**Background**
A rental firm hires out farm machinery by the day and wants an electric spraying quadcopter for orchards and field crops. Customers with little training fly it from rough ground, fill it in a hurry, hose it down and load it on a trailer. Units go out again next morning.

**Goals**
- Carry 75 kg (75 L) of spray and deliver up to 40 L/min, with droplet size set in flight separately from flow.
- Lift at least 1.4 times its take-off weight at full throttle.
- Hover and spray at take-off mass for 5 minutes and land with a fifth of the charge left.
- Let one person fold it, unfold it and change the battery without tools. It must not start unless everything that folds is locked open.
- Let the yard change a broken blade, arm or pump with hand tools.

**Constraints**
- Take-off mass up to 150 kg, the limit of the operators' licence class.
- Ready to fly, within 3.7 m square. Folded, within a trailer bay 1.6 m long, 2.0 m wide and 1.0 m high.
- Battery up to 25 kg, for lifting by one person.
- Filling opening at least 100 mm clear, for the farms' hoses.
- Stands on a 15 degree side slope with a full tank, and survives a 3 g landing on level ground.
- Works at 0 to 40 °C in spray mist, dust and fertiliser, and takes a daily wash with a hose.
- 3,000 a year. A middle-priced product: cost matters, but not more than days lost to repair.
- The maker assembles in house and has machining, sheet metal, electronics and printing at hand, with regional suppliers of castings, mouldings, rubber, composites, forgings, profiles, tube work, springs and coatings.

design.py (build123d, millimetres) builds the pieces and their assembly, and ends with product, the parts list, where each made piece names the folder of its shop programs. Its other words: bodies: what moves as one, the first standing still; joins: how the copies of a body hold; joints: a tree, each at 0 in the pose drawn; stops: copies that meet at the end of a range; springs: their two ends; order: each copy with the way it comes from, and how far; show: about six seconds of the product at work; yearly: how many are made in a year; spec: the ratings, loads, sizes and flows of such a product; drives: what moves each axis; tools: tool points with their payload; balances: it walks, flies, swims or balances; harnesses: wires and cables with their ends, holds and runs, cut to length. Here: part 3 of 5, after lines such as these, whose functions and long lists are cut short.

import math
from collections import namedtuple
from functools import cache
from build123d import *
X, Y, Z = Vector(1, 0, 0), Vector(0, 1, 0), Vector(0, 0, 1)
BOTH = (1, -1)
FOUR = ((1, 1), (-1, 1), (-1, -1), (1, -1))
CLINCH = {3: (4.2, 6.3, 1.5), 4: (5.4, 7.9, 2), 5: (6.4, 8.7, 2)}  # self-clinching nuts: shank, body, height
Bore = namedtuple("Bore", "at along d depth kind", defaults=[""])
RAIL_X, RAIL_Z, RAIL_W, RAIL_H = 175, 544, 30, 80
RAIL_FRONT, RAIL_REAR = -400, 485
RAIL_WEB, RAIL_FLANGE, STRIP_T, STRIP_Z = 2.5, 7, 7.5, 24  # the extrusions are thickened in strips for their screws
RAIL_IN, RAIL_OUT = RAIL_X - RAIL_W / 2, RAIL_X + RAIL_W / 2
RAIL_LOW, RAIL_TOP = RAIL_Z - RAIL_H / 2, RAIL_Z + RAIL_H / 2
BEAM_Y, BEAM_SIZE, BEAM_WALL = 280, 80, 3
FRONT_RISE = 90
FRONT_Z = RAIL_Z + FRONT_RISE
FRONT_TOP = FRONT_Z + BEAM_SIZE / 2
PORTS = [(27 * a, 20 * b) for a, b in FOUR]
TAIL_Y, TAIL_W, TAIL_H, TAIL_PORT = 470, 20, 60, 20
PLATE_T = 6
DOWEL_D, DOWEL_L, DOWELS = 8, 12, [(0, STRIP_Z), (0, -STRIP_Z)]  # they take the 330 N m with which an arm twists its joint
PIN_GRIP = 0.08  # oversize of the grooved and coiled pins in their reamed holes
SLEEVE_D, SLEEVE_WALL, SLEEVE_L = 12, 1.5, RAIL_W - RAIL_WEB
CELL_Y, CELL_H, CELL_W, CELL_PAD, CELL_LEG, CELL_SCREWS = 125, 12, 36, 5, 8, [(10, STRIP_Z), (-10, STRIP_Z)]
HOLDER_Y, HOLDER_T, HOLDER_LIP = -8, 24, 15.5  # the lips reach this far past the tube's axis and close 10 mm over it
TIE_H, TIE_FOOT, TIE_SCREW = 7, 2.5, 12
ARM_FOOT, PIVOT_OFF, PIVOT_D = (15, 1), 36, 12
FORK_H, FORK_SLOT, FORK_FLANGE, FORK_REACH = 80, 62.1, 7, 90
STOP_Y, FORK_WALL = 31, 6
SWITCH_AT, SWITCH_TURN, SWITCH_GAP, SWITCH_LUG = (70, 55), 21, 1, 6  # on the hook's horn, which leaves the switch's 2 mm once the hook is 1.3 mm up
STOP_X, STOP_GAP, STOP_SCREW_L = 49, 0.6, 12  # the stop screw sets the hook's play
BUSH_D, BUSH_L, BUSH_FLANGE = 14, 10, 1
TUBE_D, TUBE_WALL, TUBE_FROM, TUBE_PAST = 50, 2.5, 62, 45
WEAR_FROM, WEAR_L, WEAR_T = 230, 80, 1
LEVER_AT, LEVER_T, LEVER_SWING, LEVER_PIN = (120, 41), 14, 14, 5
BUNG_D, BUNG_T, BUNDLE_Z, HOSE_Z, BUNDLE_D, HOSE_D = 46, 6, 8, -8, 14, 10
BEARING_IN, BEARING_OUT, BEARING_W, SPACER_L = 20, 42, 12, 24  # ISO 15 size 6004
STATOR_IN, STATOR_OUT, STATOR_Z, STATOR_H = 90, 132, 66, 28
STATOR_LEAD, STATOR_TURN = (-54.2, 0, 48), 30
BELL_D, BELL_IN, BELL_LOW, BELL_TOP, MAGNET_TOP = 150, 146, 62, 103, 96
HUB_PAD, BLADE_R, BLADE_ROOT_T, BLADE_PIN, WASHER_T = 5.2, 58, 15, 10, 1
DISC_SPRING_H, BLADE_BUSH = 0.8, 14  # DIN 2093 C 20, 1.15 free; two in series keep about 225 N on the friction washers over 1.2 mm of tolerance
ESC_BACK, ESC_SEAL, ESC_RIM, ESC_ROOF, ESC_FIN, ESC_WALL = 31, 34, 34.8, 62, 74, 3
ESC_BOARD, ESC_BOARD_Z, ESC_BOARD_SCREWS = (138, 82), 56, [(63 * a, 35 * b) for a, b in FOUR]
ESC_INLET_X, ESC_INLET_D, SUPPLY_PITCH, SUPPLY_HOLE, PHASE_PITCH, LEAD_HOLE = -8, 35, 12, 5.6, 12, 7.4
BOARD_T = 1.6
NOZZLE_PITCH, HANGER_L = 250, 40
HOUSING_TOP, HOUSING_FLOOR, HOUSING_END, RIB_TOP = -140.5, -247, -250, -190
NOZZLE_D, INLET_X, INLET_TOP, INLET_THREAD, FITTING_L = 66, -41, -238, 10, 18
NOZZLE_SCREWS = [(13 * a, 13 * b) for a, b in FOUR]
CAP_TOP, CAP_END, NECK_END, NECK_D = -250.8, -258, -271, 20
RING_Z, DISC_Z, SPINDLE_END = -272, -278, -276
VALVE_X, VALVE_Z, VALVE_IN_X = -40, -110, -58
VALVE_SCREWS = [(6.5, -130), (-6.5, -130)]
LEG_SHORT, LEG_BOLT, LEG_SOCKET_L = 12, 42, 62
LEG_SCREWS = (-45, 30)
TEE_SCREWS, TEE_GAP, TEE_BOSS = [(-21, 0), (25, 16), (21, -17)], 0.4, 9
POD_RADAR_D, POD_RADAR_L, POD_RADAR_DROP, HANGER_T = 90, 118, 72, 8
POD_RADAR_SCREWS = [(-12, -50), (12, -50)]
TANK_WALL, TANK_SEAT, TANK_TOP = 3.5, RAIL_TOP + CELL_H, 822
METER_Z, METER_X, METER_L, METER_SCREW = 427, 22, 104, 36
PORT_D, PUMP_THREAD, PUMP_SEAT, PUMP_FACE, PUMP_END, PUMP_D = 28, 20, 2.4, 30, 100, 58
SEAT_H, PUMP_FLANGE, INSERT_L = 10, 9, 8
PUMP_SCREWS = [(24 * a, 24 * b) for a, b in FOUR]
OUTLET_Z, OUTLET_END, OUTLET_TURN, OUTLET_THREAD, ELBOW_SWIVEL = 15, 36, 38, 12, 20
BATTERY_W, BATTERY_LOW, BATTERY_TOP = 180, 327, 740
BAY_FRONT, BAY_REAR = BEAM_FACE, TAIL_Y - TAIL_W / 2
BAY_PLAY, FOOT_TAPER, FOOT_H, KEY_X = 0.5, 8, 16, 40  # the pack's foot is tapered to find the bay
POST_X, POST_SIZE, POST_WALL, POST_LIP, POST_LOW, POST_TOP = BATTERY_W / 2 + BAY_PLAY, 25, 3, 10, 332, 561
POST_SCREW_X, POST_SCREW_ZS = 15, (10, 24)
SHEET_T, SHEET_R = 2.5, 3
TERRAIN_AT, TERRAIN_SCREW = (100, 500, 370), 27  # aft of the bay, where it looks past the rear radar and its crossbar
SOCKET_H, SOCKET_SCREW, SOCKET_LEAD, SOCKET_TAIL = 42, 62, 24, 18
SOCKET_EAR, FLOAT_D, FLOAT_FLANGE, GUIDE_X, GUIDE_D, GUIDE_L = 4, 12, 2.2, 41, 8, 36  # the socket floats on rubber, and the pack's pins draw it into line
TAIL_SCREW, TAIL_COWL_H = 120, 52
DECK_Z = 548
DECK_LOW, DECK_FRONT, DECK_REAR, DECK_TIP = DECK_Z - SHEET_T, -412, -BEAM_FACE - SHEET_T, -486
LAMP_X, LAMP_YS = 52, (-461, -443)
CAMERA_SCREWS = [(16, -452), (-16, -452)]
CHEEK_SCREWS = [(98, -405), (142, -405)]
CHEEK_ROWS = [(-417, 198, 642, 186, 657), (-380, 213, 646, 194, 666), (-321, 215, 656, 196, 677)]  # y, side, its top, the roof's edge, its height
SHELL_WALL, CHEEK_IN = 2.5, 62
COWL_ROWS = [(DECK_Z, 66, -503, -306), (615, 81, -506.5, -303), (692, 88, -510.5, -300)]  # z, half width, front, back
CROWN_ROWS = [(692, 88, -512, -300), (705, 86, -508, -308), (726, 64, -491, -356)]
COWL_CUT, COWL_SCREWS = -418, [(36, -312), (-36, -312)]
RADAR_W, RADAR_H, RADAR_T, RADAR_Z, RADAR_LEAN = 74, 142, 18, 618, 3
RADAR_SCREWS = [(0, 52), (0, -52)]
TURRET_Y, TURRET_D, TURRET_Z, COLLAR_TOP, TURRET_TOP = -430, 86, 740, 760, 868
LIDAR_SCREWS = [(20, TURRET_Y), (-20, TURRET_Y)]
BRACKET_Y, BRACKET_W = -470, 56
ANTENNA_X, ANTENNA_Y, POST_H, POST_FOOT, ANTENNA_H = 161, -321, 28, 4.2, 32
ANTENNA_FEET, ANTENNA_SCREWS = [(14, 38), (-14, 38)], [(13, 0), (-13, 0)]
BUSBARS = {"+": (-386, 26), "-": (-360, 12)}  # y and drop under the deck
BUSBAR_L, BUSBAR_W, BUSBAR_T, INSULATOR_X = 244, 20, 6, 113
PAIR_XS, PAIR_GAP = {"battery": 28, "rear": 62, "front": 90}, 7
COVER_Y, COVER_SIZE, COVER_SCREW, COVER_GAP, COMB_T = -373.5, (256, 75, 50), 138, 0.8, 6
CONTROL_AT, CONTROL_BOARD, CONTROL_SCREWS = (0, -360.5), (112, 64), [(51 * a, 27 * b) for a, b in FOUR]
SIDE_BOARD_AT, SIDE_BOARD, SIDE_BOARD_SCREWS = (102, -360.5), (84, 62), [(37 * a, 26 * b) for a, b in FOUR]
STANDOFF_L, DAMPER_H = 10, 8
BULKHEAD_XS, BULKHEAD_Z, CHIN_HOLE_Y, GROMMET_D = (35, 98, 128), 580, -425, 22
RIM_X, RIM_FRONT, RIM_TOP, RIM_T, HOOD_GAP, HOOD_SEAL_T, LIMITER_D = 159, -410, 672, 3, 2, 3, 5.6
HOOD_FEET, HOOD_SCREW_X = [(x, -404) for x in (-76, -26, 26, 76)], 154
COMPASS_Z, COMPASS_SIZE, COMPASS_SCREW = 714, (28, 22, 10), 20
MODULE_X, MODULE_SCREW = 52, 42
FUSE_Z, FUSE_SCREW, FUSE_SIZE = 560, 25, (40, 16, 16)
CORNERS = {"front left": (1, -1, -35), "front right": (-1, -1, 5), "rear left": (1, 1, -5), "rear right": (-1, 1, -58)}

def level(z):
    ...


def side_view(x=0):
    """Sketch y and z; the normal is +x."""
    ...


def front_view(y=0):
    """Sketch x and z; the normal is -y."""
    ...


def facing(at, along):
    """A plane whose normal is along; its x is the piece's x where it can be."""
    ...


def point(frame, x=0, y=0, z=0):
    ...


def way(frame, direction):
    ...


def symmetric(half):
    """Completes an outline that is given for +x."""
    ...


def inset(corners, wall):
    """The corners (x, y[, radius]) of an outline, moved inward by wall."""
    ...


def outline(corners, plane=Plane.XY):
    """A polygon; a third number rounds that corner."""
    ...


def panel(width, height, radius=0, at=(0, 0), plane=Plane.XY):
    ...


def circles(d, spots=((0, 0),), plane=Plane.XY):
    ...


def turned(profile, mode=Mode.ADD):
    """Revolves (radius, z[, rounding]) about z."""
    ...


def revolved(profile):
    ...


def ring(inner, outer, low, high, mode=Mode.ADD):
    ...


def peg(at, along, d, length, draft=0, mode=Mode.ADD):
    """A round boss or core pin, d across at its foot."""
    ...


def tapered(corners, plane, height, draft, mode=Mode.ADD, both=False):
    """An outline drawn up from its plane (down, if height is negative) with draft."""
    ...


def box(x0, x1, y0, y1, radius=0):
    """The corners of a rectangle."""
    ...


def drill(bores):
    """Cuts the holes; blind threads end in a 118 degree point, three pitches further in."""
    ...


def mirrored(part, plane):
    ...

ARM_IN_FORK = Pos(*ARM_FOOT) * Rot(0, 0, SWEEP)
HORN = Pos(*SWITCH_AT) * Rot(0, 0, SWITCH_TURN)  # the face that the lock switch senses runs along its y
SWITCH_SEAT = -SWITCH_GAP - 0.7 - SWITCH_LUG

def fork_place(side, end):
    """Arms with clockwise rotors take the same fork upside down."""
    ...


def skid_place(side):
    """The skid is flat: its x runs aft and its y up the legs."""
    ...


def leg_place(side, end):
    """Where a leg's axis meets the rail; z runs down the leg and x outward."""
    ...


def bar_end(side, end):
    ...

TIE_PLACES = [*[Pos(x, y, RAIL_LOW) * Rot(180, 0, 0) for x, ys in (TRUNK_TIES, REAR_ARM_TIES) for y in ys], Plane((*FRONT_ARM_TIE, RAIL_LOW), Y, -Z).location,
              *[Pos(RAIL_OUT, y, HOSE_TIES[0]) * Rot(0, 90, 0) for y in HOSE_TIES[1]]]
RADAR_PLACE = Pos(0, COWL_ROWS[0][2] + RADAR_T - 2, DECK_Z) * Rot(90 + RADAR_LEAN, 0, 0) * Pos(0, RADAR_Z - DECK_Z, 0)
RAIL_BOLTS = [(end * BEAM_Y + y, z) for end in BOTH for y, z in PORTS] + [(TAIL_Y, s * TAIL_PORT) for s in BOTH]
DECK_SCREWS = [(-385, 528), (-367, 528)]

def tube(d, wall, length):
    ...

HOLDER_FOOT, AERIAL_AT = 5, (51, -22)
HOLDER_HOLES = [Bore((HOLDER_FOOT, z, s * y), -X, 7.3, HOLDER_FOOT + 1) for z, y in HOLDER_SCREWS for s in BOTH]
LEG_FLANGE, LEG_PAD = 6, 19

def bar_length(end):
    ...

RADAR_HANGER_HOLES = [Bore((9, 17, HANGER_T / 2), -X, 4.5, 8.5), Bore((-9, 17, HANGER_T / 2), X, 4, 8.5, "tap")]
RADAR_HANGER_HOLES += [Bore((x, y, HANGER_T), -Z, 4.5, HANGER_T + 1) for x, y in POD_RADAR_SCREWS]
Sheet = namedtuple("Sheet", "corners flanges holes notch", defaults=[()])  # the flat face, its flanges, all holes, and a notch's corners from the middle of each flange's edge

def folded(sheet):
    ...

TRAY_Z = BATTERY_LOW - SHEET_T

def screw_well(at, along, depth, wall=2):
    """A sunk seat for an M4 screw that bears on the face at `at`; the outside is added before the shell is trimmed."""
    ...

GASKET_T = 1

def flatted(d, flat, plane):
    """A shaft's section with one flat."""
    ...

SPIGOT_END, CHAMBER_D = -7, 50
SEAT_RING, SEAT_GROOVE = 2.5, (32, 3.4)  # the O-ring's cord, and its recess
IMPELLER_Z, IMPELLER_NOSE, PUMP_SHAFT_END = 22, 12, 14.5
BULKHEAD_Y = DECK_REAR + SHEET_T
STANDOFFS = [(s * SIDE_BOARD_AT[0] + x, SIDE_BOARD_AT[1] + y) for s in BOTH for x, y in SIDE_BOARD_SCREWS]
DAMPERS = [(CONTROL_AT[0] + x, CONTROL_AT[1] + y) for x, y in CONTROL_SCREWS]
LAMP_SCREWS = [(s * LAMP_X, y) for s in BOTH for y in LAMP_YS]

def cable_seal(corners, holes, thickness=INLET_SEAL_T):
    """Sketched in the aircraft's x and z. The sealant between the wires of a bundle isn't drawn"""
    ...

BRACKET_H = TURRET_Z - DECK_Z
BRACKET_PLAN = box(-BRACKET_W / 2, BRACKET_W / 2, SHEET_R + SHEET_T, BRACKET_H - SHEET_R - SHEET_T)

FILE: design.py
BRACKET = Sheet(BRACKET_PLAN, [(*BRACKET_PLAN[:2], 50), (*BRACKET_PLAN[2:], 27)], [
    *[Bore((x, 0, y - BRACKET_Y), Y, 4.5, SHEET_T + 1) for x, y in LIDAR_SCREWS],
    *[Bore((x, BRACKET_H, y - BRACKET_Y), -Y, CLINCH[4][0], SHEET_T + 1, "drill") for x, y in CAMERA_SCREWS],
    *[Bore((s * COMPASS_SCREW, TURRET_Z - COMPASS_Z, 0), Z, 3.4, SHEET_T + 1) for s in BOTH],
    *[Bore((0, y, 0), Z, 30, SHEET_T + 1) for y in (TURRET_Z - RADAR_Z, 60)]])


def make_nose_bracket():
    return folded(BRACKET)


# The minus bar is the plus bar turned end for end, which sets its terminals beside the other's.
TERMINAL_XS = [s * x + PAIR_GAP for x in PAIR_XS.values() for s in BOTH]
BUSBAR_HOLES = [*[Bore((x, 0, 0), Z, 6, BUSBAR_T + 1, "tap") for x in TERMINAL_XS], Bore((PAIR_GAP, 0, 0), Z, 4, BUSBAR_T + 1, "tap"), *[Bore((s * INSULATOR_X, 0, 0), Z, 5.5, BUSBAR_T + 1) for s in BOTH]]


def make_busbar():
    with BuildPart() as bar:
        extrude(panel(BUSBAR_L, BUSBAR_W), BUSBAR_T)
        drill(BUSBAR_HOLES)
    return bar.part


MOUTH_X, MOUTH_H = 108, COVER_SIZE[2] - SHELL_WALL - 0.5
COMB_Y, TAIL_D = COVER_Y + COVER_SIZE[1] / 2 - 2, {"battery": 11, "rear": 8, "front": 8}
COMB_HOLES = {(pole, x): (x + k * PAIR_GAP, DECK_LOW - BUSBARS[pole][1] - BUSBAR_T - d / 2, d) for pole, k, tap in (("+", 1, 4.6), ("-", -1, 3.2))
              for x, d in [(0, tap), *[(s * PAIR_XS[name], d) for name, d in TAIL_D.items() for s in BOTH]]}


def cover_mouth():
    with BuildPart() as mouth:
        tapered(box(-MOUTH_X, MOUTH_X, COVER_SIZE[1] / 2 - 10, COVER_SIZE[1] / 2 + 10), Plane.XY, -MOUTH_H, 3)
    return mouth.part


def make_busbar_seal():
    """Fills the cover's mouth round the wires"""
    return cable_seal(symmetric([(MOUTH_X - 2, DECK_LOW - COVER_GAP - MOUTH_H - 0.4), (MOUTH_X + 0.4, DECK_LOW)]), COMB_HOLES.values(), COMB_T)


def make_cover_gasket():
    length, width, _ = COVER_SIZE
    with BuildPart() as gasket:
        extrude(panel(length + 2, width + 2, 9), GASKET_T)
        extrude(panel(length - 2 * SHELL_WALL, width - 2 * SHELL_WALL, 5.5), GASKET_T, mode=Mode.SUBTRACT)
        extrude(panel(2 * MOUTH_X + 0.8, 20, at=(0, width / 2)), GASKET_T, mode=Mode.SUBTRACT)
    return gasket.part


def make_busbar_cover():
    length, width, depth = COVER_SIZE
    plan = box(-length / 2, length / 2, -width / 2, width / 2, 8)
    with BuildPart() as cover:
        tapered(plan, Plane.XY, -depth, 2)
        fillet(cover.edges().group_by(Axis.Z)[0], 2.5)
        tapered(box(-COVER_SCREW - 7, COVER_SCREW + 7, -9, 9, 5), Plane.XY, -SHELL_WALL, 2)
        tapered(inset(plan, SHELL_WALL), Plane.XY, SHELL_WALL - depth, 2, Mode.SUBTRACT)
        add(cover_mouth(), mode=Mode.SUBTRACT)
        for s in BOTH:
            peg((s * COVER_SCREW, 0, 0), Z, 11, COVER_GAP, 5)  # limits the gasket's squeeze
        extrude(circles(4.5, [(s * COVER_SCREW, 0) for s in BOTH]), SHELL_WALL, both=True, mode=Mode.SUBTRACT)
    return cover.part


def cheek_body(wall=0):
    with BuildPart() as body:
        loft([outline(inset([(30, 480, 6), (side, 480, 6), (side, top, 6), (edge, roof, 6), (30, roof, 6)], wall * (0.75 if y == CHEEK_ROWS[0][0] else 1)), front_view(max(y, CHEEK_ROWS[0][0] + wall)))
              for y, side, top, edge, roof in CHEEK_ROWS], ruled=True)
    return body.part


def cheek_trim():
    with BuildPart() as trim:
        tapered([(CHEEK_IN, DECK_Z - 4), (118, DECK_Z - 4, 10), (168, 514, 10), (240, 512), (240, 700), (CHEEK_IN, 700)], front_view(CHEEK_ROWS[-1][0]), 110, 1)
    return trim.part


def cheek_notches():
    """Open to the rear: for the hinge fork and round the antenna post."""
    with BuildPart() as notches:
        tapered(box(188, 240, 590, 700), front_view(CHEEK_ROWS[-1][0]), 54, 3)
        peg((ANTENNA_X, ANTENNA_Y + 2, 655), Z, 64, 45)
    return notches.part


SHELF_T = 4.2
CHEEK_HOLES = [Bore((x, y, DECK_Z), Z, 4, SHELF_T + 1) for x, y in CHEEK_SCREWS]


@cache
def make_left_cheek(drilled=True):
    with BuildPart() as cheek:
        add(cheek_body())
        add(cheek_body(SHELL_WALL), mode=Mode.SUBTRACT)
        add(cheek_trim(), mode=Mode.INTERSECT)
        add(cheek_notches(), mode=Mode.SUBTRACT)
        tapered(box(88, 152, DECK_Z, DECK_Z + SHELF_T), front_view(CHEEK_ROWS[0][0] + 2), -16, 0.6)  # lies on the deck
        drill(CHEEK_HOLES * drilled)
    return cheek.part


def make_right_cheek(drilled=True):
    return mirrored(make_left_cheek(drilled), Plane.YZ)


def cowl_plan(half, front, back, recess=0):
    nose = [(recess, front + RADAR_T - 2, 1), (recess + 1, front, 3), (0.3 * half + 33, front + 1, 6)] if recess else [(0.3 * half + 30, front, 26)]
    return symmetric([*nose, (half, front + 36, 28), (half, back - 34, 24), (0.68 * half, back, 20)])


def cowl_body(wall=0):
    with BuildPart() as body:
        loft([outline(inset(cowl_plan(*row, RADAR_W / 2 + 2 + (COWL_ROWS[-1][0] - z) / 70), wall), level(max(z, DECK_Z + wall))) for z, *row in COWL_ROWS], ruled=True)
    return body.part


def cowl_cut():
    """Where the cowl stands over the cheeks, and the window in its floor."""
    with BuildPart() as cut:
        extrude(outline([(COWL_CUT - 3, 540), (COWL_CUT, 659), (-380, 668), (-321, 679), (-280, 679), (-280, 540)], side_view()), 120, both=True)
        tapered(box(-33, 33, -478, -400, 4), level(540), 12, 3)
    return cut.part


def cowl_vent(side):
    with BuildPart() as vent:
        tapered([(-462, 622, 3), (-450, 630, 3), (-450, 680, 3), (-465, 680, 3)], side_view(side * 70), side * 60, -1.5)
    return vent.part


COWL_HOLES = [*[Bore(point(RADAR_PLACE, x, y), way(RADAR_PLACE, -Z), 4.5, SHELL_WALL + 1) for x, y in RADAR_SCREWS], Bore(RADAR_PLACE.position, way(RADAR_PLACE, -Z), 16, SHELL_WALL + 1)]


def make_nose_cowl(drilled=True):
    with BuildPart() as cowl:
        add(cowl_body())
        add(cowl_body(SHELL_WALL), mode=Mode.SUBTRACT)
        add([cowl_cut(), cowl_vent(1), cowl_vent(-1)], mode=Mode.SUBTRACT)
        extrude(circles(4.5, LAMP_SCREWS, level(DECK_Z)), SHELL_WALL, mode=Mode.SUBTRACT)
        drill(COWL_HOLES * drilled)
    return cowl.part


@cache
def crown_body(wall=0):
    top = CROWN_ROWS[-1][0]
    with BuildPart() as body:
        loft([outline(inset(cowl_plan(*row), wall if z < top else 0.4 * wall), level(min(z, top - wall))) for z, *row in CROWN_ROWS], ruled=True)
        peg((0, TURRET_Y, top - 10), Z, 114 - 2 * wall, COLLAR_TOP - top + 10 - wall, 8)
        spine = [(top - 16, box(-42, 42, TURRET_Y, -326, 12)), (COLLAR_TOP - 5, box(-26, 26, TURRET_Y, -384, 12))]
        loft([outline(inset(plan, 0.7 * wall), level(z - wall)) for z, plan in spine], ruled=True)
    return body.part


def make_cowl_top():
    with BuildPart() as crown:
        with Locations(*COWL_SCREWS):
            peg((0, 0, FRONT_TOP), Z, 13, 50, -1.2)
        with BuildPart(mode=Mode.INTERSECT):
            add(crown_body())
            extrude(panel(200, 100, at=(0, -320), plane=level(CROWN_ROWS[0][0])), -30)
        with BuildPart():
            add(crown_body())
            add(crown_body(SHELL_WALL), mode=Mode.SUBTRACT)
        peg((0, TURRET_Y, COLLAR_TOP), -Z, TURRET_D + 7, SHELL_WALL, mode=Mode.SUBTRACT)
        for x, y in COWL_SCREWS:
            screw_well((x, y, FRONT_TOP), Z, 50)
    return crown.part


def make_antenna_post():
    with BuildPart() as post:
        turned([(0, 0), (29, 0), (27.5, POST_H, 4), (0, POST_H)])
        tapered(box(-22, 22, 0, 46, 6), Plane.XY, POST_FOOT, 2)
        turned([(0, 0), (26.5, 0), (25.1, POST_H - SHELL_WALL, 1.5), (0, POST_H - SHELL_WALL)], Mode.SUBTRACT)
        for d, spots in ((4.5, ANTENNA_FEET), (3.4, ANTENNA_SCREWS), (12, [(0, 0)])):
            extrude(circles(d, spots), POST_H, mode=Mode.SUBTRACT)
    return post.part


# ======== Circuit boards, bare
def board(size, screws):
    with BuildPart() as part:
        extrude(panel(*size, 3), BOARD_T)
        extrude(circles(3.2, screws), BOARD_T, mode=Mode.SUBTRACT)
    return part.part


def make_controller_board():
    with BuildPart() as part:
        add(board(ESC_BOARD, ESC_BOARD_SCREWS))
        extrude(circles(SUPPLY_HOLE, [(ESC_INLET_X, s * SUPPLY_PITCH / 2) for s in BOTH]), BOARD_T, mode=Mode.SUBTRACT)
    return part.part


def make_flight_board():
    return board(CONTROL_BOARD, CONTROL_SCREWS)


def make_power_board():
    return board(SIDE_BOARD, SIDE_BOARD_SCREWS)


def make_spray_board():
    return board(SIDE_BOARD, SIDE_BOARD_SCREWS)


# ======== Standard parts
CAP_HEAD = {2.5: (4.5, 2), 3: (5.5, 2.5), 4: (7, 3), 5: (8.5, 4), 6: (10, 5), 8: (13, 6)}  # ISO 4762: head and key
LOCKNUT = {3: (5.5, 2.4, 4), 4: (7, 3.2, 5), 5: (8, 4.7, 6.2), 6: (10, 5.2, 7), 8: (13, 6.8, 9.2), 10: (16, 8.4, 11.4)}  # across flats, hexagon, height
SHOULDER = {6: (10, 4.5, 3, 5, 9.5), 10: (16, 7, 5, 8, 13), 12: (18, 9, 6, 10, 16)}  # ISO 7379: head, its height, key, thread, its length
SPRING_WASHER = {4: (9, 1), 6: (12, 1.5)}  # conical contact washers: outside and thickness


def hexagon(across, z=0):
    with BuildSketch(level(z)) as sketch:
        RegularPolygon(across / 2, 6, major_radius=False)
    return sketch.sketch


def make_screw(d, length):
    head, key = CAP_HEAD[d]
    with BuildPart() as screw:
        turned([(0, -length), (0.4 * d, -length), (d / 2, 0.1 * d - length), (d / 2, 0), (head / 2, 0), (head / 2, 0.9 * d), (head / 2 - 0.1 * d, d), (0, d)])
        extrude(hexagon(key, d), -0.55 * d, mode=Mode.SUBTRACT)
    return screw.part


def make_tapping_screw(d, length):
    with BuildPart() as screw:
        turned([(0, -length), (0.1 * d, -length), (d / 2, 0.8 * d - length), (d / 2, 0), (0.95 * d, 0), (0.95 * d, 0.48 * d), (0.62 * d, 0.83 * d), (0, 0.83 * d)])
        with Locations((0, 0, 0.83 * d)), PolarLocations(0, 2, angular_range=180):
            Box(d, 0.22 * d, 0.8 * d, mode=Mode.SUBTRACT)
    return screw.part


def make_shoulder_bolt(d, length):
    head, height, key, thread, tip = SHOULDER[d]
    with BuildPart() as bolt:
        turned([(0, -length - tip), (thread / 2, -length - tip), (thread / 2, -length), (d / 2 - 0.02, -length), (d / 2 - 0.02, 0), (head / 2, 0), (head / 2, height, 0.8), (0, height)])
        extrude(hexagon(key, height), -0.6 * height, mode=Mode.SUBTRACT)
    return bolt.part


def make_locknut(d):
    across, flats, height = LOCKNUT[d]
    with BuildPart() as nut:
        extrude(hexagon(across), flats)
        peg((0, 0, flats), Z, 0.94 * across, height - flats, 20)
        peg((0, 0, 0), Z, d, height, mode=Mode.SUBTRACT)
    return nut.part


def make_shaft_nut():
    with BuildPart() as nut:
        extrude(hexagon(24), 8)
        turned([(8, 0), (12, 0), (14, 1.6), (14, 6.4), (12, 8), (8, 8)], Mode.INTERSECT)
    return nut.part


def make_bearing_inner_ring():
    return tube(27, (27 - BEARING_IN) / 2, BEARING_W)


def make_bearing_outer_ring():
    return tube(BEARING_OUT, 7.3, BEARING_W)

def make_pivot_bush():
    return revolved([(PIVOT_D / 2 + 0.02, BUSH_FLANGE), (10, BUSH_FLANGE), (10, 0), (BUSH_D / 2 + 0.02, 0), (BUSH_D / 2 + 0.02, -BUSH_L), (PIVOT_D / 2 + 0.02, -BUSH_L)])


def make_lever_pin():
    """Its coils are drawn as one wall"""
    return revolved([(1.5, 0), (2.3, 0), ((LEVER_PIN + PIN_GRIP) / 2, 1), ((LEVER_PIN + PIN_GRIP) / 2, 27), (2.3, 28), (1.5, 28)])


def make_clinch_nut(d):
    shank, body, height = CLINCH[d]
    return revolved([(d / 2, -0.9), (shank / 2, -0.9), (shank / 2, 0), (body / 2, 0), (body / 2, height), (d / 2, height)])


def make_clinch_stud(d, length):
    return revolved([(0, 0), (d / 2, 0), (d / 2, length - 0.12 * d), (0.38 * d, length), (0, length)])


def make_threaded_insert(d, length):
    return revolved(box(d / 2, d / 2 + 0.5, -length, 0))


def make_compression_limiter():
    return revolved([(2.75, 1), (6, 1), (6, 0), (3.75, 0), (3.75, -HOLDER_FOOT), (2.75, -HOLDER_FOOT)])


def make_hood_limiter():
    return tube(LIMITER_D + 0.15, 0.6, RIM_T + HOOD_GAP)


def make_hood_vent():
    """Lets the barometer breathe."""
    return revolved(box(0, 6.5, 0, 0.4))


def make_stop_screw():
    with BuildPart() as screw:
        turned([(0, 0), (3, 0), (3, 0.6 - STOP_SCREW_L), (2.4, -STOP_SCREW_L), (0, -STOP_SCREW_L)])
        extrude(hexagon(3), -4.5, mode=Mode.SUBTRACT)
    return screw.part


def make_jam_nut():
    with BuildPart() as nut:
        extrude(hexagon(10), 3)
        turned([(3, 0), (5, 0), (5.9, 0.7), (5.9, 2.3), (5, 3), (3, 3)], Mode.INTERSECT)
    return nut.part


def make_disc_spring():
    return revolved([(5.1, 0), (10, DISC_SPRING_H - 0.5), (10, DISC_SPRING_H), (5.1, 0.5)])


def make_blade_washer():
    return tube(34, 11.9, WASHER_T)


def make_blade_bush():
    return tube(BLADE_BUSH + 0.06, 2, BLADE_BUSH)


def make_dowel():
    """The ridges beside its grooves are drawn as an even oversize"""
    r = (DOWEL_D + PIN_GRIP) / 2
    return revolved([(0, 0), (r - 0.4, 0), (r, 1), (r, DOWEL_L - 1), (r - 0.4, DOWEL_L), (0, DOWEL_L)])


def make_wear_sleeve():
    return tube(TUBE_D + 2 * WEAR_T, WEAR_T - 0.02, WEAR_L)


def make_spring_washer(d):
    """Drawn pressed flat"""
    outside, thickness = SPRING_WASHER[d]
    return tube(outside, (outside - d - 0.3) / 2, thickness)


def make_large_washer():
    return tube(18, 5.8, 1.6)


def make_socket_bush():
    r, top = FLOAT_D / 2, 2 * FLOAT_FLANGE + SOCKET_EAR
    return revolved([(3, 0), (7, 0), (7, FLOAT_FLANGE), (r, FLOAT_FLANGE), (r, top - FLOAT_FLANGE), (8, top - FLOAT_FLANGE), (8, top), (3, top)])


def make_standoff():
    return tube(4.2, 0.6, STANDOFF_L)


def make_seat_o_ring():
    with BuildPart() as seal:
        Torus((27.5 + SEAT_RING) / 2, SEAT_RING / 2)
    return seal.part


def make_pump_o_ring():
    with BuildPart() as seal:
        Torus(24, 1)
    return seal.part


def make_grommet():
    r = GROMMET_D / 2
    return revolved([(9, -2.5, 1), (r - 0.3, -2.5), (r + 1, -1), (r + 1, 0), (r, 0), (r, SHEET_T), (r + 3, SHEET_T), (r + 3, SHEET_T + 3, 1), (9, SHEET_T + 3, 1)])


def make_rivet_nut():
    return revolved([(2, 1), (4.5, 1), (4.5, 0), (3, 0), (3, -14), (0, -14), (0, -11), (2, -11)])


def pillar(d, height, thread, stud, socket):
    """A spacer with a stud below and a tapped hole above."""
    return revolved([(0, -stud), (thread / 2, -stud), (thread / 2, 0), (d / 2, 0), (d / 2, height), (thread / 2, height), (thread / 2, height - socket), (0, height - socket)])


def make_damper():
    return pillar(8, DAMPER_H, 3, 4, 5)


def make_tall_insulator():
    return pillar(16, BUSBARS["+"][1], 5, 4, 8)


def make_short_insulator():
    return pillar(16, BUSBARS["-"][1], 5, 4, 8)


def make_tie_mount():
    with BuildPart() as mount:
        extrude(outline(box(-6, 6, -5.5, TIE_SCREW + 6, 2)), TIE_FOOT)
        extrude(panel(12, 11, 2), TIE_H)
        extrude(panel(14, 6, plane=level(1.5)), 3.5, mode=Mode.SUBTRACT)
        extrude(circles(4.3, [(0, TIE_SCREW)]), TIE_FOOT, mode=Mode.SUBTRACT)
    return mount.part


def make_thermal_pad():
    """4 mm as sold; the board's screws squeeze it by a quarter, as it is drawn."""
    with BuildPart() as pad:
        extrude(panel(40, 64), ESC_ROOF - ESC_WALL - ESC_BOARD_Z)
    return pad.part


# ======== Bought units
def make_stator():
    """36 wound teeth and the sleeve round the three leads"""
    with BuildPart() as stator:
        with BuildSketch(level(STATOR_Z)):
            Circle(STATOR_IN / 2 + 5)
            with PolarLocations(STATOR_OUT / 2 - 9, 36):
                Rectangle(17.8, 8)
            Circle(STATOR_IN / 2, mode=Mode.SUBTRACT)
        extrude(amount=STATOR_H)
        for z in (STATOR_Z - 4, STATOR_Z + STATOR_H):
            ring(STATOR_IN + 8, STATOR_OUT - 4, z, z + 4)
        peg(STATOR_LEAD, Z, 13, STATOR_Z - 3 - STATOR_LEAD[2])
    return stator.part


def make_magnet_ring():
    """42 magnets in a steel ring"""
    with BuildPart() as magnets:
        with BuildSketch(level(MAGNET_TOP)):
            Circle(BELL_IN / 2 - 0.02)
            Circle(BELL_IN / 2 - 3, mode=Mode.SUBTRACT)
            with PolarLocations(STATOR_OUT / 2 + 2.7, 42):
                Rectangle(4, 8.5)
        extrude(amount=-STATOR_H - 4)
    return magnets.part


SPINDLE_TOP = -182


def make_disc_motor():
    with BuildPart() as motor:
        turned([(0, SPINDLE_TOP), (21.5, SPINDLE_TOP, 2), (21.5, HOUSING_FLOOR), (6, HOUSING_FLOOR), (6, CAP_TOP - 1), (3.05, CAP_TOP - 1), (3.05, -236), (11, -236), (11, -204), (0, -204)])
        extrude(circles(3, NOZZLE_SCREWS, level(HOUSING_FLOOR)), 7, mode=Mode.SUBTRACT)
    return motor.part


def make_disc_spindle():
    with BuildPart() as spindle:
        turned([(0, -204.1), (10.5, -204.1), (10.5, -235.9), (3, -235.9), (3, SPINDLE_END + 8), (0, SPINDLE_END + 8)])
        extrude(flatted(6, 2.5, level(SPINDLE_END)), 8)
        peg((0, 0, SPINDLE_END), Z, 2.5, 6, mode=Mode.SUBTRACT)
    return spindle.part


VALVE_PLACE = Pos(VALVE_X, 0, VALVE_SCREWS[0][1]) * Rot(0, 1, 0)
VALVE_AXIS, VALVE_TEE = VALVE_Z - VALVE_SCREWS[0][1], -NOZZLE_PITCH / 2 - VALVE_X
VALVE_PORTS = {"in": ((VALVE_IN_X - VALVE_X, 0, VALVE_AXIS), Z), "outer": ((VALVE_TEE, 0, VALVE_AXIS), (X - Z).normalized()), "inner": ((VALVE_TEE, 0, VALVE_AXIS), (-X - Z).normalized())}
PORT_L = 28


def push_in(at, along, tube_d, length):
    """The body and release collar of a push-in port for a tube of that outside size (ISO 14743). Collet, seal and the hose's end inside are drawn solid"""
    peg(at, along, tube_d + 6, length - 3)
    peg(at, along, tube_d + 4, length)
    peg(Vector(at) + along * length, -along, tube_d + 0.1, 1, mode=Mode.SUBTRACT)


def make_nozzle_fitting():
    with BuildPart() as fitting:
        peg((0, 0, 0), -Z, INLET_THREAD, 8)
        extrude(hexagon(14.2), 5)
        push_in((0, 0, 0), Z, 8, FITTING_L)
        peg((0, 0, -8), Z, 6, FITTING_L, mode=Mode.SUBTRACT)
    return fitting.part


ELBOW_KNEE, ELBOW_L, ELBOW_WAY = 12, 22, (X + Z).normalized()


def make_pump_elbow():
    with BuildPart() as elbow:
        peg((0, 0, 0), -Z, OUTLET_THREAD, 8)
        extrude(hexagon(17), 5)
        peg((0, 0, 0), Z, 16, ELBOW_KNEE)
        with Locations((0, 0, ELBOW_KNEE)):
            Sphere(9.4)
        push_in((0, 0, ELBOW_KNEE), ELBOW_WAY, 12, ELBOW_L)
        peg((0, 0, -8), Z, 8, ELBOW_KNEE + 10, mode=Mode.SUBTRACT)
        peg((0, 0, ELBOW_KNEE), ELBOW_WAY, 9, ELBOW_L - 12, mode=Mode.SUBTRACT)
    return elbow.part


def make_valve():
    with BuildPart() as valve:
        extrude(outline(box(-13, 13, -6, 34, 3), side_view()), -3)
        peg((0, 0, VALVE_AXIS), -X, 25, 34)
        peg((0, 0, VALVE_AXIS), -X, 17, 9 - VALVE_TEE)
        peg((-52, 0, VALVE_AXIS - 9), Z, 22, 42)
        for port, (at, along) in VALVE_PORTS.items():
            push_in(at, along, HOSE_D if port == "in" else 8, PORT_L)
        extrude(circles(3.2, [(y, 0) for y, _ in VALVE_SCREWS], side_view()), -3, mode=Mode.SUBTRACT)
    return valve.part


SEAL_Z = PUMP_FACE - 3.5


def make_pump_motor():
    r, spigot = PUMP_D / 2, CHAMBER_D / 2 - 0.2
    with BuildPart() as motor:
        turned([(0, PUMP_END), (r, PUMP_END, 2), (r, PUMP_END - 8), (r - 1.5, PUMP_END - 9), (r - 1.5, 62), (r, 61), (r, PUMP_FACE), (spigot, PUMP_FACE), (spigot, SEAL_Z + 1.3), (23.35, SEAL_Z + 1.3), (23.35, SEAL_Z - 1.3),
                (spigot, SEAL_Z - 1.3), (spigot - 0.3, SEAL_Z - 3), (0, SEAL_Z - 3)])
        extrude(panel(60, 60, 6, plane=level(PUMP_FACE)), PUMP_FLANGE)
        turned([(0, 0), (3.05, 0), (3.05, 40), (14, 40), (14, 75), (0, 75)], Mode.SUBTRACT)
        extrude(circles(4.5, PUMP_SCREWS, level(PUMP_FACE)), PUMP_FLANGE, mode=Mode.SUBTRACT)
    return motor.part


def make_pump_rotor():
    with BuildPart() as rotor:
        turned([(0, 74.9), (13.5, 74.9), (13.5, 40.1), (3, 40.1), (3, IMPELLER_Z), (0, IMPELLER_Z)])
        extrude(flatted(6, 2.5, level(IMPELLER_Z)), PUMP_SHAFT_END - IMPELLER_Z)
        peg((0, 0, PUMP_SHAFT_END), Z, 3, 7, mode=Mode.SUBTRACT)
    return rotor.part


STRAINER_NECK = 10


def make_strainer():
    with BuildPart() as strainer:
        turned([(7.5, STRAINER_NECK), (PUMP_THREAD / 2, STRAINER_NECK), (PUMP_THREAD / 2, 0), (13, 0), (13, -10), (12, -56), (0, -56), (0, -54), (10, -54), (10, -8), (7.5, -3)])
        with Locations((0, 0, -32)), PolarLocations(12, 10):
            Box(8, 3.5, 38, mode=Mode.SUBTRACT)
    return strainer.part


METER_OFF = 16


def make_flow_meter():
    with BuildPart() as meter:
        extrude(panel(16, 2 * METER_SCREW + 14, 4), 3)
        extrude(panel(48, 46, 4), 36)
        for s in BOTH:
            peg((s * METER_X, 6 - METER_L / 2, METER_OFF), Y, 19, METER_L - 12)
            push_in((s * METER_X, 0, METER_OFF), -Y, 12, METER_L / 2)
            push_in((s * METER_X, 0, METER_OFF), Y, HOSE_D, METER_L / 2)
        extrude(circles(4.5, [(0, s * METER_SCREW) for s in BOTH]), 3, mode=Mode.SUBTRACT)
    return meter.part


SWITCH_L, SWITCH_TIP = 10, SWITCH_SEAT + SWITCH_GAP


def make_lock_switch():
    return revolved([(0, SWITCH_TIP), (4, SWITCH_TIP), (4, 0), (6.5, 0), (6.5, 4), (4, 4), (3.5, SWITCH_L), (0, SWITCH_L)])


def make_load_cell():
    """Its leg lies on the rail's outer face; its beam reaches over the rail, under the tank's shoulder."""
    top, tip = TANK_SEAT - RAIL_Z, -RAIL_W / 2 - 10
    with BuildPart() as cell:
        extrude(outline([(STRIP_Z - 8, 0), (STRIP_Z - 8, CELL_LEG, 1), (top, CELL_LEG, 3), (top, tip), (top - CELL_PAD, tip), (top - CELL_PAD, 0, 2)], side_view()), CELL_W / 2, both=True)
        peg((0, top, -RAIL_W / 2), -Y, 4.5, CELL_PAD, mode=Mode.SUBTRACT)
        peg((0, top, -RAIL_W / 2), -Y, 10, 1, mode=Mode.SUBTRACT)
        extrude(circles(5.5, CELL_SCREWS), CELL_LEG, mode=Mode.SUBTRACT)
    return cell.part


LEDGE_Z, PLUG_Z = RAIL_Z + TAIL_H / 2, RAIL_TOP + SOCKET_H + 1
PLUG_XS = (-30, -18, 18, 30)


def make_battery():
    """Its corners are rebated for the posts' lips, and one groove passes the key screw, so it goes in only one way round."""
    front, rear, step, half = BAY_FRONT + BAY_PLAY, BAY_REAR - BAY_PLAY, BAY_REAR - 20, BATTERY_W / 2
    foot, ledge = BATTERY_LOW + FOOT_H, LEDGE_Z - 1
    with BuildPart() as battery:
        extrude(outline([(front, foot), (front + FOOT_TAPER, BATTERY_LOW), (rear - FOOT_TAPER, BATTERY_LOW), (rear, foot), (rear, ledge), (step, ledge), (step, BATTERY_TOP, 14), (front, BATTERY_TOP)], side_view()), half, both=True)
        extrude(outline(symmetric([(half - FOOT_TAPER, BATTERY_LOW), (half, foot), (half, BATTERY_TOP)]), front_view()), -BAY_REAR, mode=Mode.INTERSECT)
        with Locations(*[(s * half, y, RAIL_Z) for s in BOTH for y in (front, rear)]):
            Box(2 * POST_LIP + 1, 2 * POST_WALL, 500, mode=Mode.SUBTRACT)
        with Locations((KEY_X, rear, BATTERY_LOW)):
            Box(12, 11, 2 * (RAIL_Z + 8 - BATTERY_LOW), mode=Mode.SUBTRACT)
        extrude(outline([(254, PLUG_Z), (front + 5, PLUG_Z), (front + 5, BATTERY_TOP), (275, BATTERY_TOP, 12), (254, 700, 12)], side_view()), 49, both=True)
        for x in PLUG_XS:
            extrude(outline([(x + dx, PLUG_Z - drop) for dx, drop in symmetric([(1.5, 0), (1.5, 22), (0.5, 24)])], front_view(BEAM_Y)), 14, both=True)
        with Locations(*[(s * GUIDE_X, BEAM_Y, PLUG_Z) for s in BOTH]):
            add(revolved([(0, 0), (GUIDE_D / 2, 0), (GUIDE_D / 2, 9 - GUIDE_L), (1.5, -GUIDE_L), (0, -GUIDE_L)]))
        with Locations(*[(x, y, 450) for x in (-60, -20, 20, 60) for y in (front, rear)]):
            Box(4, 6, 210, mode=Mode.SUBTRACT)
        handle = symmetric([(58, BATTERY_TOP + 26, 8), (62, BATTERY_TOP), (76, BATTERY_TOP), (70, BATTERY_TOP + 38, 16)])
        extrude(outline(handle, front_view(382)), 24)
        peg((-30, 408, BATTERY_TOP), Z, 18, 2)  # its power button and charge gauge
        extrude(circles(5, [(x, 408) for x in range(0, 37, 12)], level(BATTERY_TOP)), -1, mode=Mode.SUBTRACT)
    return battery.part


def make_battery_socket():
    with BuildPart() as socket:
        extrude(panel(96, 50, 5), SOCKET_H)
        extrude(panel(2 * SOCKET_SCREW + 22, 24, 5, plane=level(FLOAT_FLANGE)), SOCKET_EAR)
        extrude(circles(22, [(s * SOCKET_LEAD, 0) for s in BOTH]), -BEAM_SIZE - SOCKET_TAIL)
        extrude(circles(FLOAT_D, [(s * SOCKET_SCREW, 0) for s in BOTH], level(FLOAT_FLANGE)), SOCKET_EAR, mode=Mode.SUBTRACT)
        extrude(circles(GUIDE_D + 0.06, [(s * GUIDE_X, 0) for s in BOTH], level(SOCKET_H)), -GUIDE_L, mode=Mode.SUBTRACT)
        with Locations(*[(x, 0, SOCKET_H - 12) for x in PLUG_XS]):
            Box(3.4, 29, 26, mode=Mode.SUBTRACT)
    return socket.part


def make_lidar():
    r, height = TURRET_D / 2, TURRET_TOP - TURRET_Z
    with BuildPart() as lidar:
        turned([(0, 0), (r + 3, 0), (r + 3, 30, 2), (r, 36), (r, height, 36), (0, height)])
        extrude(circles(4, [(x, 0) for x, _ in LIDAR_SCREWS]), 9, mode=Mode.SUBTRACT)
    return lidar.part


def make_front_radar():
    with BuildPart() as radar:
        extrude(panel(RADAR_W, RADAR_H, 5), RADAR_T)
        fillet(radar.edges().group_by(Axis.Z)[-1], 3)
        extrude(circles(4, RADAR_SCREWS), 9, mode=Mode.SUBTRACT)
    return radar.part


def make_rear_radar():
    r, half = POD_RADAR_D / 2, POD_RADAR_L / 2
    with BuildPart() as radar:
        turned([(0, -half), (r, -half, 3), (r, 8 - half), (r + 4, 8 - half), (r + 4, 22 - half), (r, 24 - half), (r - 1, half, 6), (0, half)])
        for s in BOTH:
            extrude(circles(4, [(x, y + POD_RADAR_DROP) for x, y in POD_RADAR_SCREWS], level(s * half)), -s * 10, mode=Mode.SUBTRACT)
    return radar.part


def eared(size, screw, hole=4.5):
    """A cased unit with a mounting ear at each end."""
    with BuildPart() as unit:
        extrude(panel(*size[:2], 6), size[2])
        fillet(unit.edges().group_by(Axis.Z)[-1], 3)
        extrude(panel(2 * screw + 2 * hole + 3, 3 * hole + 2.5, 4), 3)
        extrude(circles(hole, [(s * screw, 0) for s in BOTH]), 3, mode=Mode.SUBTRACT)
    return unit.part


TERRAIN_SIZE, MODULE_SIZE = (42, 42, 30), (72, 54, 22)


def make_terrain_radar():
    return eared(TERRAIN_SIZE, TERRAIN_SCREW)


def make_fuse_holder():
    return eared(FUSE_SIZE, FUSE_SCREW, 3.4)


def make_compass():
    return eared(COMPASS_SIZE, COMPASS_SCREW, 3.4)


def make_link_unit():
    return eared(MODULE_SIZE, MODULE_SCREW)


def make_perception_computer():
    with BuildPart() as computer:
        add(eared(MODULE_SIZE, MODULE_SCREW))
        with Locations((0, 20, MODULE_SIZE[2])), GridLocations(6, 0, 10, 1):
            Box(3, 20, 10, mode=Mode.SUBTRACT)
    return computer.part


def make_camera():
    """Hangs from z = 0, in the aircraft's x and y."""
    with BuildPart() as camera:
        extrude(outline(box(-29, 29, -486, -444, 4)), -3)
        extrude(outline(symmetric([(29, -3), (29, -22), (23, -32), (23, -70, 5)]), front_view(-458)), 30)
        peg((0, -488, -50), -Y, 28, 6, 15)
        with Locations((0, -488, -50)):
            Sphere(10.5)
        extrude(circles(4.5, CAMERA_SCREWS), -3, mode=Mode.SUBTRACT)
    return camera.part


def make_floodlight():
    with BuildPart() as lamp:
        extrude(outline(box(-16, 16, -53, 0, 5), front_view(-436)), 34)
        extrude(outline(box(-12, 12, -45, -11, 3), front_view(-470)), -2, mode=Mode.SUBTRACT)
        with Locations(*[(5.5 * a, -468, -28 + 7.5 * b) for a, b in FOUR]):
            peg((0, 0, 0), -Y, 10, 3, 35)
        extrude(circles(4, [(0, y) for y in LAMP_YS]), -9, mode=Mode.SUBTRACT)
    return lamp.part


def make_satellite_antenna():
    with BuildPart() as antenna:
        turned([(0, 0), (24, 0), (23, ANTENNA_H, 5), (0, ANTENNA_H)])
        extrude(circles(3, ANTENNA_SCREWS), 7, mode=Mode.SUBTRACT)
    return antenna.part


def make_whip_aerial():
    """Hangs along -y from the hole in its ear."""
    with BuildPart() as aerial:
        extrude(outline(box(-6, 6, -16, 6, 4)), 3)
        revolve(outline([(0, -13), (9, -13, 2), (9, -52, 3), (4, -60), (4, -152, 3), (0, -152)]), Axis.Y)
        peg((0, 0, 0), Z, 4.5, 3, mode=Mode.SUBTRACT)
    return aerial.part


# ======== Where each copy lies, what it moves with, and when it goes in
COPIES, BODIES, ORDER, JOINS = {}, {"frame": []}, [], []
JOINTS, STOPS, SPRINGS, DRIVES = [], [], [], []
OVER = Rot(180, 0, 0)


def put(steps, piece, places, come=Z, travel=40, body="frame"):
    """Adds copies, each coming from its own direction `come`; returns the name of one, or the names of several."""
    names = []
    for place in places if isinstance(places, list) else [places]:
        COPIES.setdefault(piece, []).append(place)
        name, source = f"{piece}-{len(COPIES[piece])}", [round(v, 5) for v in way(place, come)]
        BODIES.setdefault(body, []).append(name)
        if names and steps[-1]["from"] == source:
            steps[-1]["put"].append(name)
        else:
            steps.append({"put": [name], "from": source, "travel": travel})
        names.append(name)
    return names if isinstance(places, list) else names[0]


def put_unit(steps, fixed, moving, place, come, travel, bodies):
    """The two parts of a bought unit go in together."""
    names = put(steps, fixed, place, come, travel, bodies[0]), put([], moving, place, body=bodies[1])
    steps[-1]["put"].append(names[1])
    return names


def put_group(steps, name, inner, frame, come, travel):
    steps += [{"group": name, "steps": inner}, {"put": ["@" + name], "from": way(frame, come), "travel": travel}]


def screws(steps, d, length, places, body="frame"):
    return put(steps, f"Screw M{d}x{length}" if d in CAP_HEAD else f"Tapping screw {d}x{length}", places, Z, length + 2, body)


def rail(side):
    return "Left rail-1" if side > 0 else "Right rail-1"


def pressed(steps, piece, places, into, come=Z):
    JOINS.extend([name, into, "press"] for name in put(steps, piece, places, come, 15))


def on(frame, spots, z=0, turn=Location()):
    return [frame * Pos(x, y, z) * turn for x, y in spots]


def toward(frame, at, along):
    return frame * facing(at, along).location


def hinge(name, base, moves, frame, axis=Z, **more):
    JOINTS.append({"name": name, "type": "hinge", "on": base, "moves": moves, "at": frame.position, "axis": way(frame, axis), **more})


def flank(side, x, y, z):
    """A frame on the aircraft's side: z points outward and y up."""
    return Plane((side * x, y, z), Y * side, X * side).location


def on_side(side, place):
    """A place on the left, or its mirror image on the right."""
    at, along, out = (Vector(side * v.X, v.Y, v.Z) for v in (place.position, way(place, Y), way(place, Z)))
    return Plane(at, along.cross(out), out).location


def build_frame():
    put(ORDER, "Rear beam", Pos(0, BEAM_Y, RAIL_Z))
    put(ORDER, "Left rail", Pos(RAIL_X, 0, RAIL_Z), X)
    put(ORDER, "Tail beam", Pos(0, TAIL_Y, RAIL_Z), -X)
    put(ORDER, "Right rail", Pos(-RAIL_X, 0, RAIL_Z), -X)
    for side in BOTH:
        put(ORDER, "Crush sleeve", [flank(side, RAIL_OUT - SLEEVE_L, y, RAIL_Z + z) for y, z in RAIL_BOLTS])
        screws(ORDER, 8, 50, [flank(side, RAIL_OUT, TAIL_Y, RAIL_Z + s * TAIL_PORT) for s in BOTH])
        plate = flank(side, RAIL_OUT, -BEAM_Y, RAIL_Z)
        pressed(ORDER, "Dowel", [place for end in BOTH for place in on(flank(side, RAIL_OUT, end * BEAM_Y, RAIL_Z), DOWELS, -DOWEL_L / 2)], rail(side))
        pressed(ORDER, "Dowel", on(plate * Pos(0, FRONT_RISE), DOWELS, PLATE_T - DOWEL_L / 2), put(ORDER, "Corner plate", plate))
        screws(ORDER, 8, 50, on(plate, PORTS, PLATE_T))
        put(ORDER, "Locknut M8", on(plate, PORTS, -RAIL_W, OVER))
        mounts = [on_side(side, place) for place in TIE_PLACES]
        put(ORDER, "Tie mount", mounts, Z, 10)
        screws(ORDER, 4, 8, [mount * Pos(0, TIE_SCREW, TIE_FOOT) for mount in mounts])
    put(ORDER, "Front beam", Pos(0, -BEAM_Y, FRONT_Z), Z, 100)
    for side, end, _ in CORNERS.values():
        fork = fork_place(side, end)
        put(ORDER, "Hinge fork", fork, X)
        screws(ORDER, 8, 55 if end > 0 else 30, [toward(fork, (FORK_FLANGE, y, z), X) for y, z in PORTS])
        put(ORDER, "Stop screw", toward(fork * ARM_IN_FORK, (STOP_X, STOP_Y - STOP_GAP + STOP_SCREW_L, 0), Y), Z, 15)
        put(ORDER, "Jam nut", toward(fork * ARM_IN_FORK, (STOP_X, STOP_Y + FORK_WALL, 0), Y), Z, 15)
        put(ORDER, "Lock switch", switch_place(side, end), Z, 8)


def switch_place(side, end):
    return toward(fork_place(side, end) * ARM_IN_FORK * HORN, (SWITCH_SEAT, 0, 0), -X)


REAR_BAR = Plane((0, bar_end(1, 1).Y, bar_end(1, 1).Z), Y, X).location


def build_landing_gear():
    for side in BOTH:
        gear, legs = [], [leg_place(side, end) for end in BOTH]
        put(gear, "Skid", skid_place(side))
        for end, leg in zip(BOTH, legs):
            put(gear, "Leg socket A" if side * end < 0 else "Leg socket B", leg, -Z, 70)
            screws(gear, 6, 45, toward(leg, (LEG_PAD - 0.01, 0, LEG_BOLT), X))
            put(gear, "Locknut M6", toward(leg, (0.01 - LEG_PAD, 0, LEG_BOLT), -X))
        put_group(ORDER, "left skid" if side > 0 else "right skid", gear, Pos(), -Z, 60)
        screws(ORDER, 6, 16, [Pos(side * RAIL_X, leg.position.Y - end * y, RAIL_LOW - LEG_FLANGE) * OVER for end, leg in zip(BOTH, legs) for y in LEG_SCREWS])
    for end in BOTH:
        ups = {side: way(leg_place(side, end), -Z) for side in BOTH}
        tees = [Plane(bar_end(side, end), X * -side, (X * -side).cross(ups[side])).location for side in BOTH]
        name, steps = "Rear crossbar" if end > 0 else "Front crossbar", []
        bar = put(steps, name, Plane((-bar_length(end) / 2, *tuple(bar_end(1, end))[1:]), Y, X).location)
        for s in BOTH * (end > 0):
            hanger = REAR_BAR * Pos(0, 0, s * (POD_RADAR_L + HANGER_T) / 2 - HANGER_T / 2)
            JOINS.append([put(steps, "Radar hanger", hanger, Z * s, 170), bar, "clamp"])
            screws(steps, 4, 16, toward(hanger, RADAR_HANGER_HOLES[0].at, X))
        for k, tee in enumerate(tees):
            body = put(ORDER, "Tee body", tee * OVER, Z, 25)
            if k == 0:
                put_group(ORDER, name.lower(), steps, tee, Z, 30)
            cap = put(ORDER, "Tee cap", tee, Z, 25)
            screws(ORDER, 4.2, 19, on(tee, TEE_SCREWS, TEE_BOSS))
            JOINS.extend([half, held, "clamp"] for half in (cap, body) for held in (bar, f"Skid-{k + 1}"))
    put(ORDER, "Rear radar", REAR_BAR * Pos(0, -POD_RADAR_DROP, 0), X, 90)
    for s in BOTH:
        screws(ORDER, 4, 16, on(REAR_BAR * Rot(0, 90 - 90 * s, 0), POD_RADAR_SCREWS, POD_RADAR_L / 2 + HANGER_T))


TERRAIN_PLACE = Pos(*TERRAIN_AT) * OVER


def build_battery_bay():
    middle = (POST_LOW + POST_TOP) / 2
    for y, inward in ((BAY_FRONT, 1), (BAY_REAR, -1)):
        for side in BOTH:
            put(ORDER, "Battery post", Plane((side * POST_X, y, middle), X * side, Z * side * inward).location, Y, 20)
        screws(ORDER, 5, 10, [toward(Pos(), (side * (POST_X + POST_SCREW_X), y + inward * POST_WALL, POST_TOP - z), Y * inward) for side in BOTH for z in POST_SCREW_ZS])
    screws(ORDER, 5, 10, toward(Pos(), (KEY_X, BAY_REAR, RAIL_Z), -Y))
    put(ORDER, "Battery tray", Pos(0, 0, TRAY_Z), -Z, 45)
    bracket, ears = [], [(s * TERRAIN_SCREW, 0) for s in BOTH]
    pressed(bracket, "Clinch stud M4x12", on(TERRAIN_PLACE, ears, -SHEET_T), put(bracket, "Terrain bracket", Pos(*TERRAIN_AT)), -Z)
    for side, inward in FOUR:
        y, sheets = BAY_FRONT if inward > 0 else BAY_REAR, 2 if side > 0 > inward else 1
        if sheets == 2:
            put_group(ORDER, "terrain bracket", bracket, Pos(), Y, 20)
        heads = [toward(Pos(), (side * (POST_X + POST_SCREW_X), y - inward * sheets * SHEET_T, POST_LOW + z), Y * -inward) for z in POST_SCREW_ZS]
        screws(ORDER, 5, 8 + 4 * sheets, heads)
        put(ORDER, "Locknut M5", [head * Pos(0, 0, -sheets * SHEET_T - POST_WALL) * OVER for head in heads], Z, 12)
    put(ORDER, "Terrain radar", TERRAIN_PLACE)
    put(ORDER, "Locknut M4", on(TERRAIN_PLACE, ears, 3))
    socket, floating, ears = Pos(0, BEAM_Y, RAIL_TOP), [], [(s * SOCKET_SCREW, 0) for s in BOTH]
    put(floating, "Battery socket", socket)
    put(floating, "Socket bush", on(socket, ears), Z, 10)
    put_group(ORDER, "socket", floating, socket, Z, 100)
    put(ORDER, "Large washer", on(socket, ears, 2 * FLOAT_FLANGE + SOCKET_EAR))
    put(ORDER, "Shoulder bolt 6x10", on(socket, ears, 10))
    put(ORDER, "Tail cowl", Pos(0, 0, RAIL_TOP), Z, 70)
    screws(ORDER, 4, 8, on(socket, [(s * TAIL_SCREW, 0) for s in BOTH], 2))


def busbar_place(pole):
    y, drop = BUSBARS[pole]
    return Pos(0, y, DECK_LOW - drop - BUSBAR_T) * Rot(0, 0, 0 if pole == "+" else 180)


def module_place(side):
    return Plane((side * MODULE_X, DECK_REAR, FRONT_Z), X, -Y).location


def antenna_place(side):
    return Pos(side * ANTENNA_X, ANTENNA_Y, FRONT_TOP)


def aerial_place(side):
    return Plane((side * (RAIL_OUT + AERIAL_AT[0]), HOLDER_Y - HOLDER_T / 2, RAIL_Z + AERIAL_AT[1]), X, -Y).location


LUG_T = {4: 1, 6: 3}  # the tongues of the cable lugs
FUSE_PLACE = facing((0, BULKHEAD_Y, FUSE_Z), Y).location

def build_deck():
    deck, under = [], Pos(0, 0, DECK_LOW)
    put(deck, "Deck", under)
    pressed(deck, "Standoff", on(under, STANDOFFS), "Deck-1", -Z)
    pressed(deck, "Clinch nut M3", on(under, DAMPERS, 0, OVER), "Deck-1")
    pressed(deck, "Clinch nut M4", on(under, [(s * COVER_SCREW, COVER_Y) for s in BOTH], SHEET_T), "Deck-1")
    pressed(deck, "Clinch nut M5", on(under, [(s * INSULATOR_X, y) for s in BOTH for y, _ in BUSBARS.values()], SHEET_T), "Deck-1")
    ears = [(s * FUSE_SCREW, 0) for s in BOTH]
    pressed(deck, "Clinch stud M3x10", on(FUSE_PLACE, ears, -SHEET_T), "Deck-1", -Z)
    put(deck, "Fuse holder", FUSE_PLACE)
    put(deck, "Locknut M3", on(FUSE_PLACE, ears, 3))
    pressed(deck, "Clinch nut M4", on(under, HOOD_FEET, 0, OVER), "Deck-1")
    put(deck, "Grommet", under * Pos(0, CHIN_HOLE_Y), Z, 8)
    JOINS.append([put(deck, "Bulkhead seal", front_view(DECK_REAR).location, Z, 10), "Deck-1", "glue"])
    JOINS.append([put(deck, "Busbar seal", front_view(COMB_Y + COMB_T / 2).location, -Y, 10), "Deck-1", "glue"])
    JOINS.append([put(deck, "Cover gasket", under * Pos(0, COVER_Y, -GASKET_T), -Z, 60), "Deck-1", "glue"])
    put_group(ORDER, "deck", deck, Pos(), -Y, 100)
    for side in BOTH:
        for y, z in reversed(DECK_SCREWS):
            put(ORDER, "Locknut M5", flank(side, RAIL_IN + RAIL_WEB, y, z), X * -side, 70)
            screws(ORDER, 5, 12, flank(side, RAIL_IN - SHEET_T, y, z) * OVER)
        for y, end in ((RAIL_FRONT, -1), (RAIL_REAR, 1)):
            pressed(ORDER, "Rail plug", [toward(Pos(), (side * RAIL_X, y, RAIL_Z), Y * end) * Rot(0, 0, 90 - 90 * side)], rail(side))
    for pole, insulator in (("-", "Short insulator"), ("+", "Tall insulator")):
        bar, ends = busbar_place(pole), [(s * INSULATOR_X, 0) for s in BOTH]
        put(ORDER, insulator, on(Pos(0, BUSBARS[pole][0], DECK_LOW), ends, 0, OVER))
        put(ORDER, "Busbar", bar, -Z)
        screws(ORDER, 5, 12, on(bar, ends, 0, OVER))
        for d, xs in ((6, TERMINAL_XS), (4, [PAIR_GAP])):
            heads = on(bar, [(x, 0) for x in xs], -LUG_T[d] - SPRING_WASHER[d][1], OVER)
            put(ORDER, f"Spring washer M{d}", [head * OVER for head in heads], -Z, 8)
            put(ORDER, f"Terminal screw M{d}x{2 * d}", heads, Z, 14)
    put(ORDER, "Damper", on(Pos(), DAMPERS, DECK_Z), Z, 10)
    for piece, place, holes in (("Flight board", Pos(*CONTROL_AT, DECK_Z + DAMPER_H), CONTROL_SCREWS), ("Power board", Pos(*SIDE_BOARD_AT, DECK_LOW + STANDOFF_L), SIDE_BOARD_SCREWS),
                                ("Spray board", Pos(-SIDE_BOARD_AT[0], SIDE_BOARD_AT[1], DECK_LOW + STANDOFF_L), SIDE_BOARD_SCREWS)):
        put(ORDER, piece, place, Z, 20)
        put(ORDER, "Screw M3x6", on(place, holes, BOARD_T), Z, 130)
    for side, unit in ((1, "Link unit"), (-1, "Perception computer")):
        put(ORDER, unit, module_place(side))
        screws(ORDER, 4, 12, on(module_place(side), [(s * MODULE_SCREW, 0) for s in BOTH], 3))
    for side in BOTH:
        mast, post = [], antenna_place(side)
        put(mast, "Antenna post", post)
        put(mast, "Satellite antenna", post * Pos(0, 0, POST_H))
        screws(mast, 3, 8, on(post, ANTENNA_SCREWS, POST_H - SHELL_WALL, OVER))
        put_group(ORDER, "left antenna" if side > 0 else "right antenna", mast, post, Z, 30)
        screws(ORDER, 4, 10, on(post, ANTENNA_FEET, POST_FOOT))
        holder = Plane((side * RAIL_OUT, HOLDER_Y, RAIL_Z), X * side, Y * -side).location
        feet = [toward(holder, bore.at, X) for bore in HOLDER_HOLES]
        pressed(ORDER, "Compression limiter", feet, put(ORDER, "Arm holder", holder, X))
        screws(ORDER, 5, 12, [foot * Pos(0, 0, 1) for foot in feet])
        put(ORDER, "Whip aerial", aerial_place(side))
        screws(ORDER, 4.2, 16, aerial_place(side) * Pos(0, 0, 3))


def stator_place(head, hand):
    """Turned so that its leads come down on the controller's side."""
    return head * Rot(0, 0, -hand * STATOR_TURN)
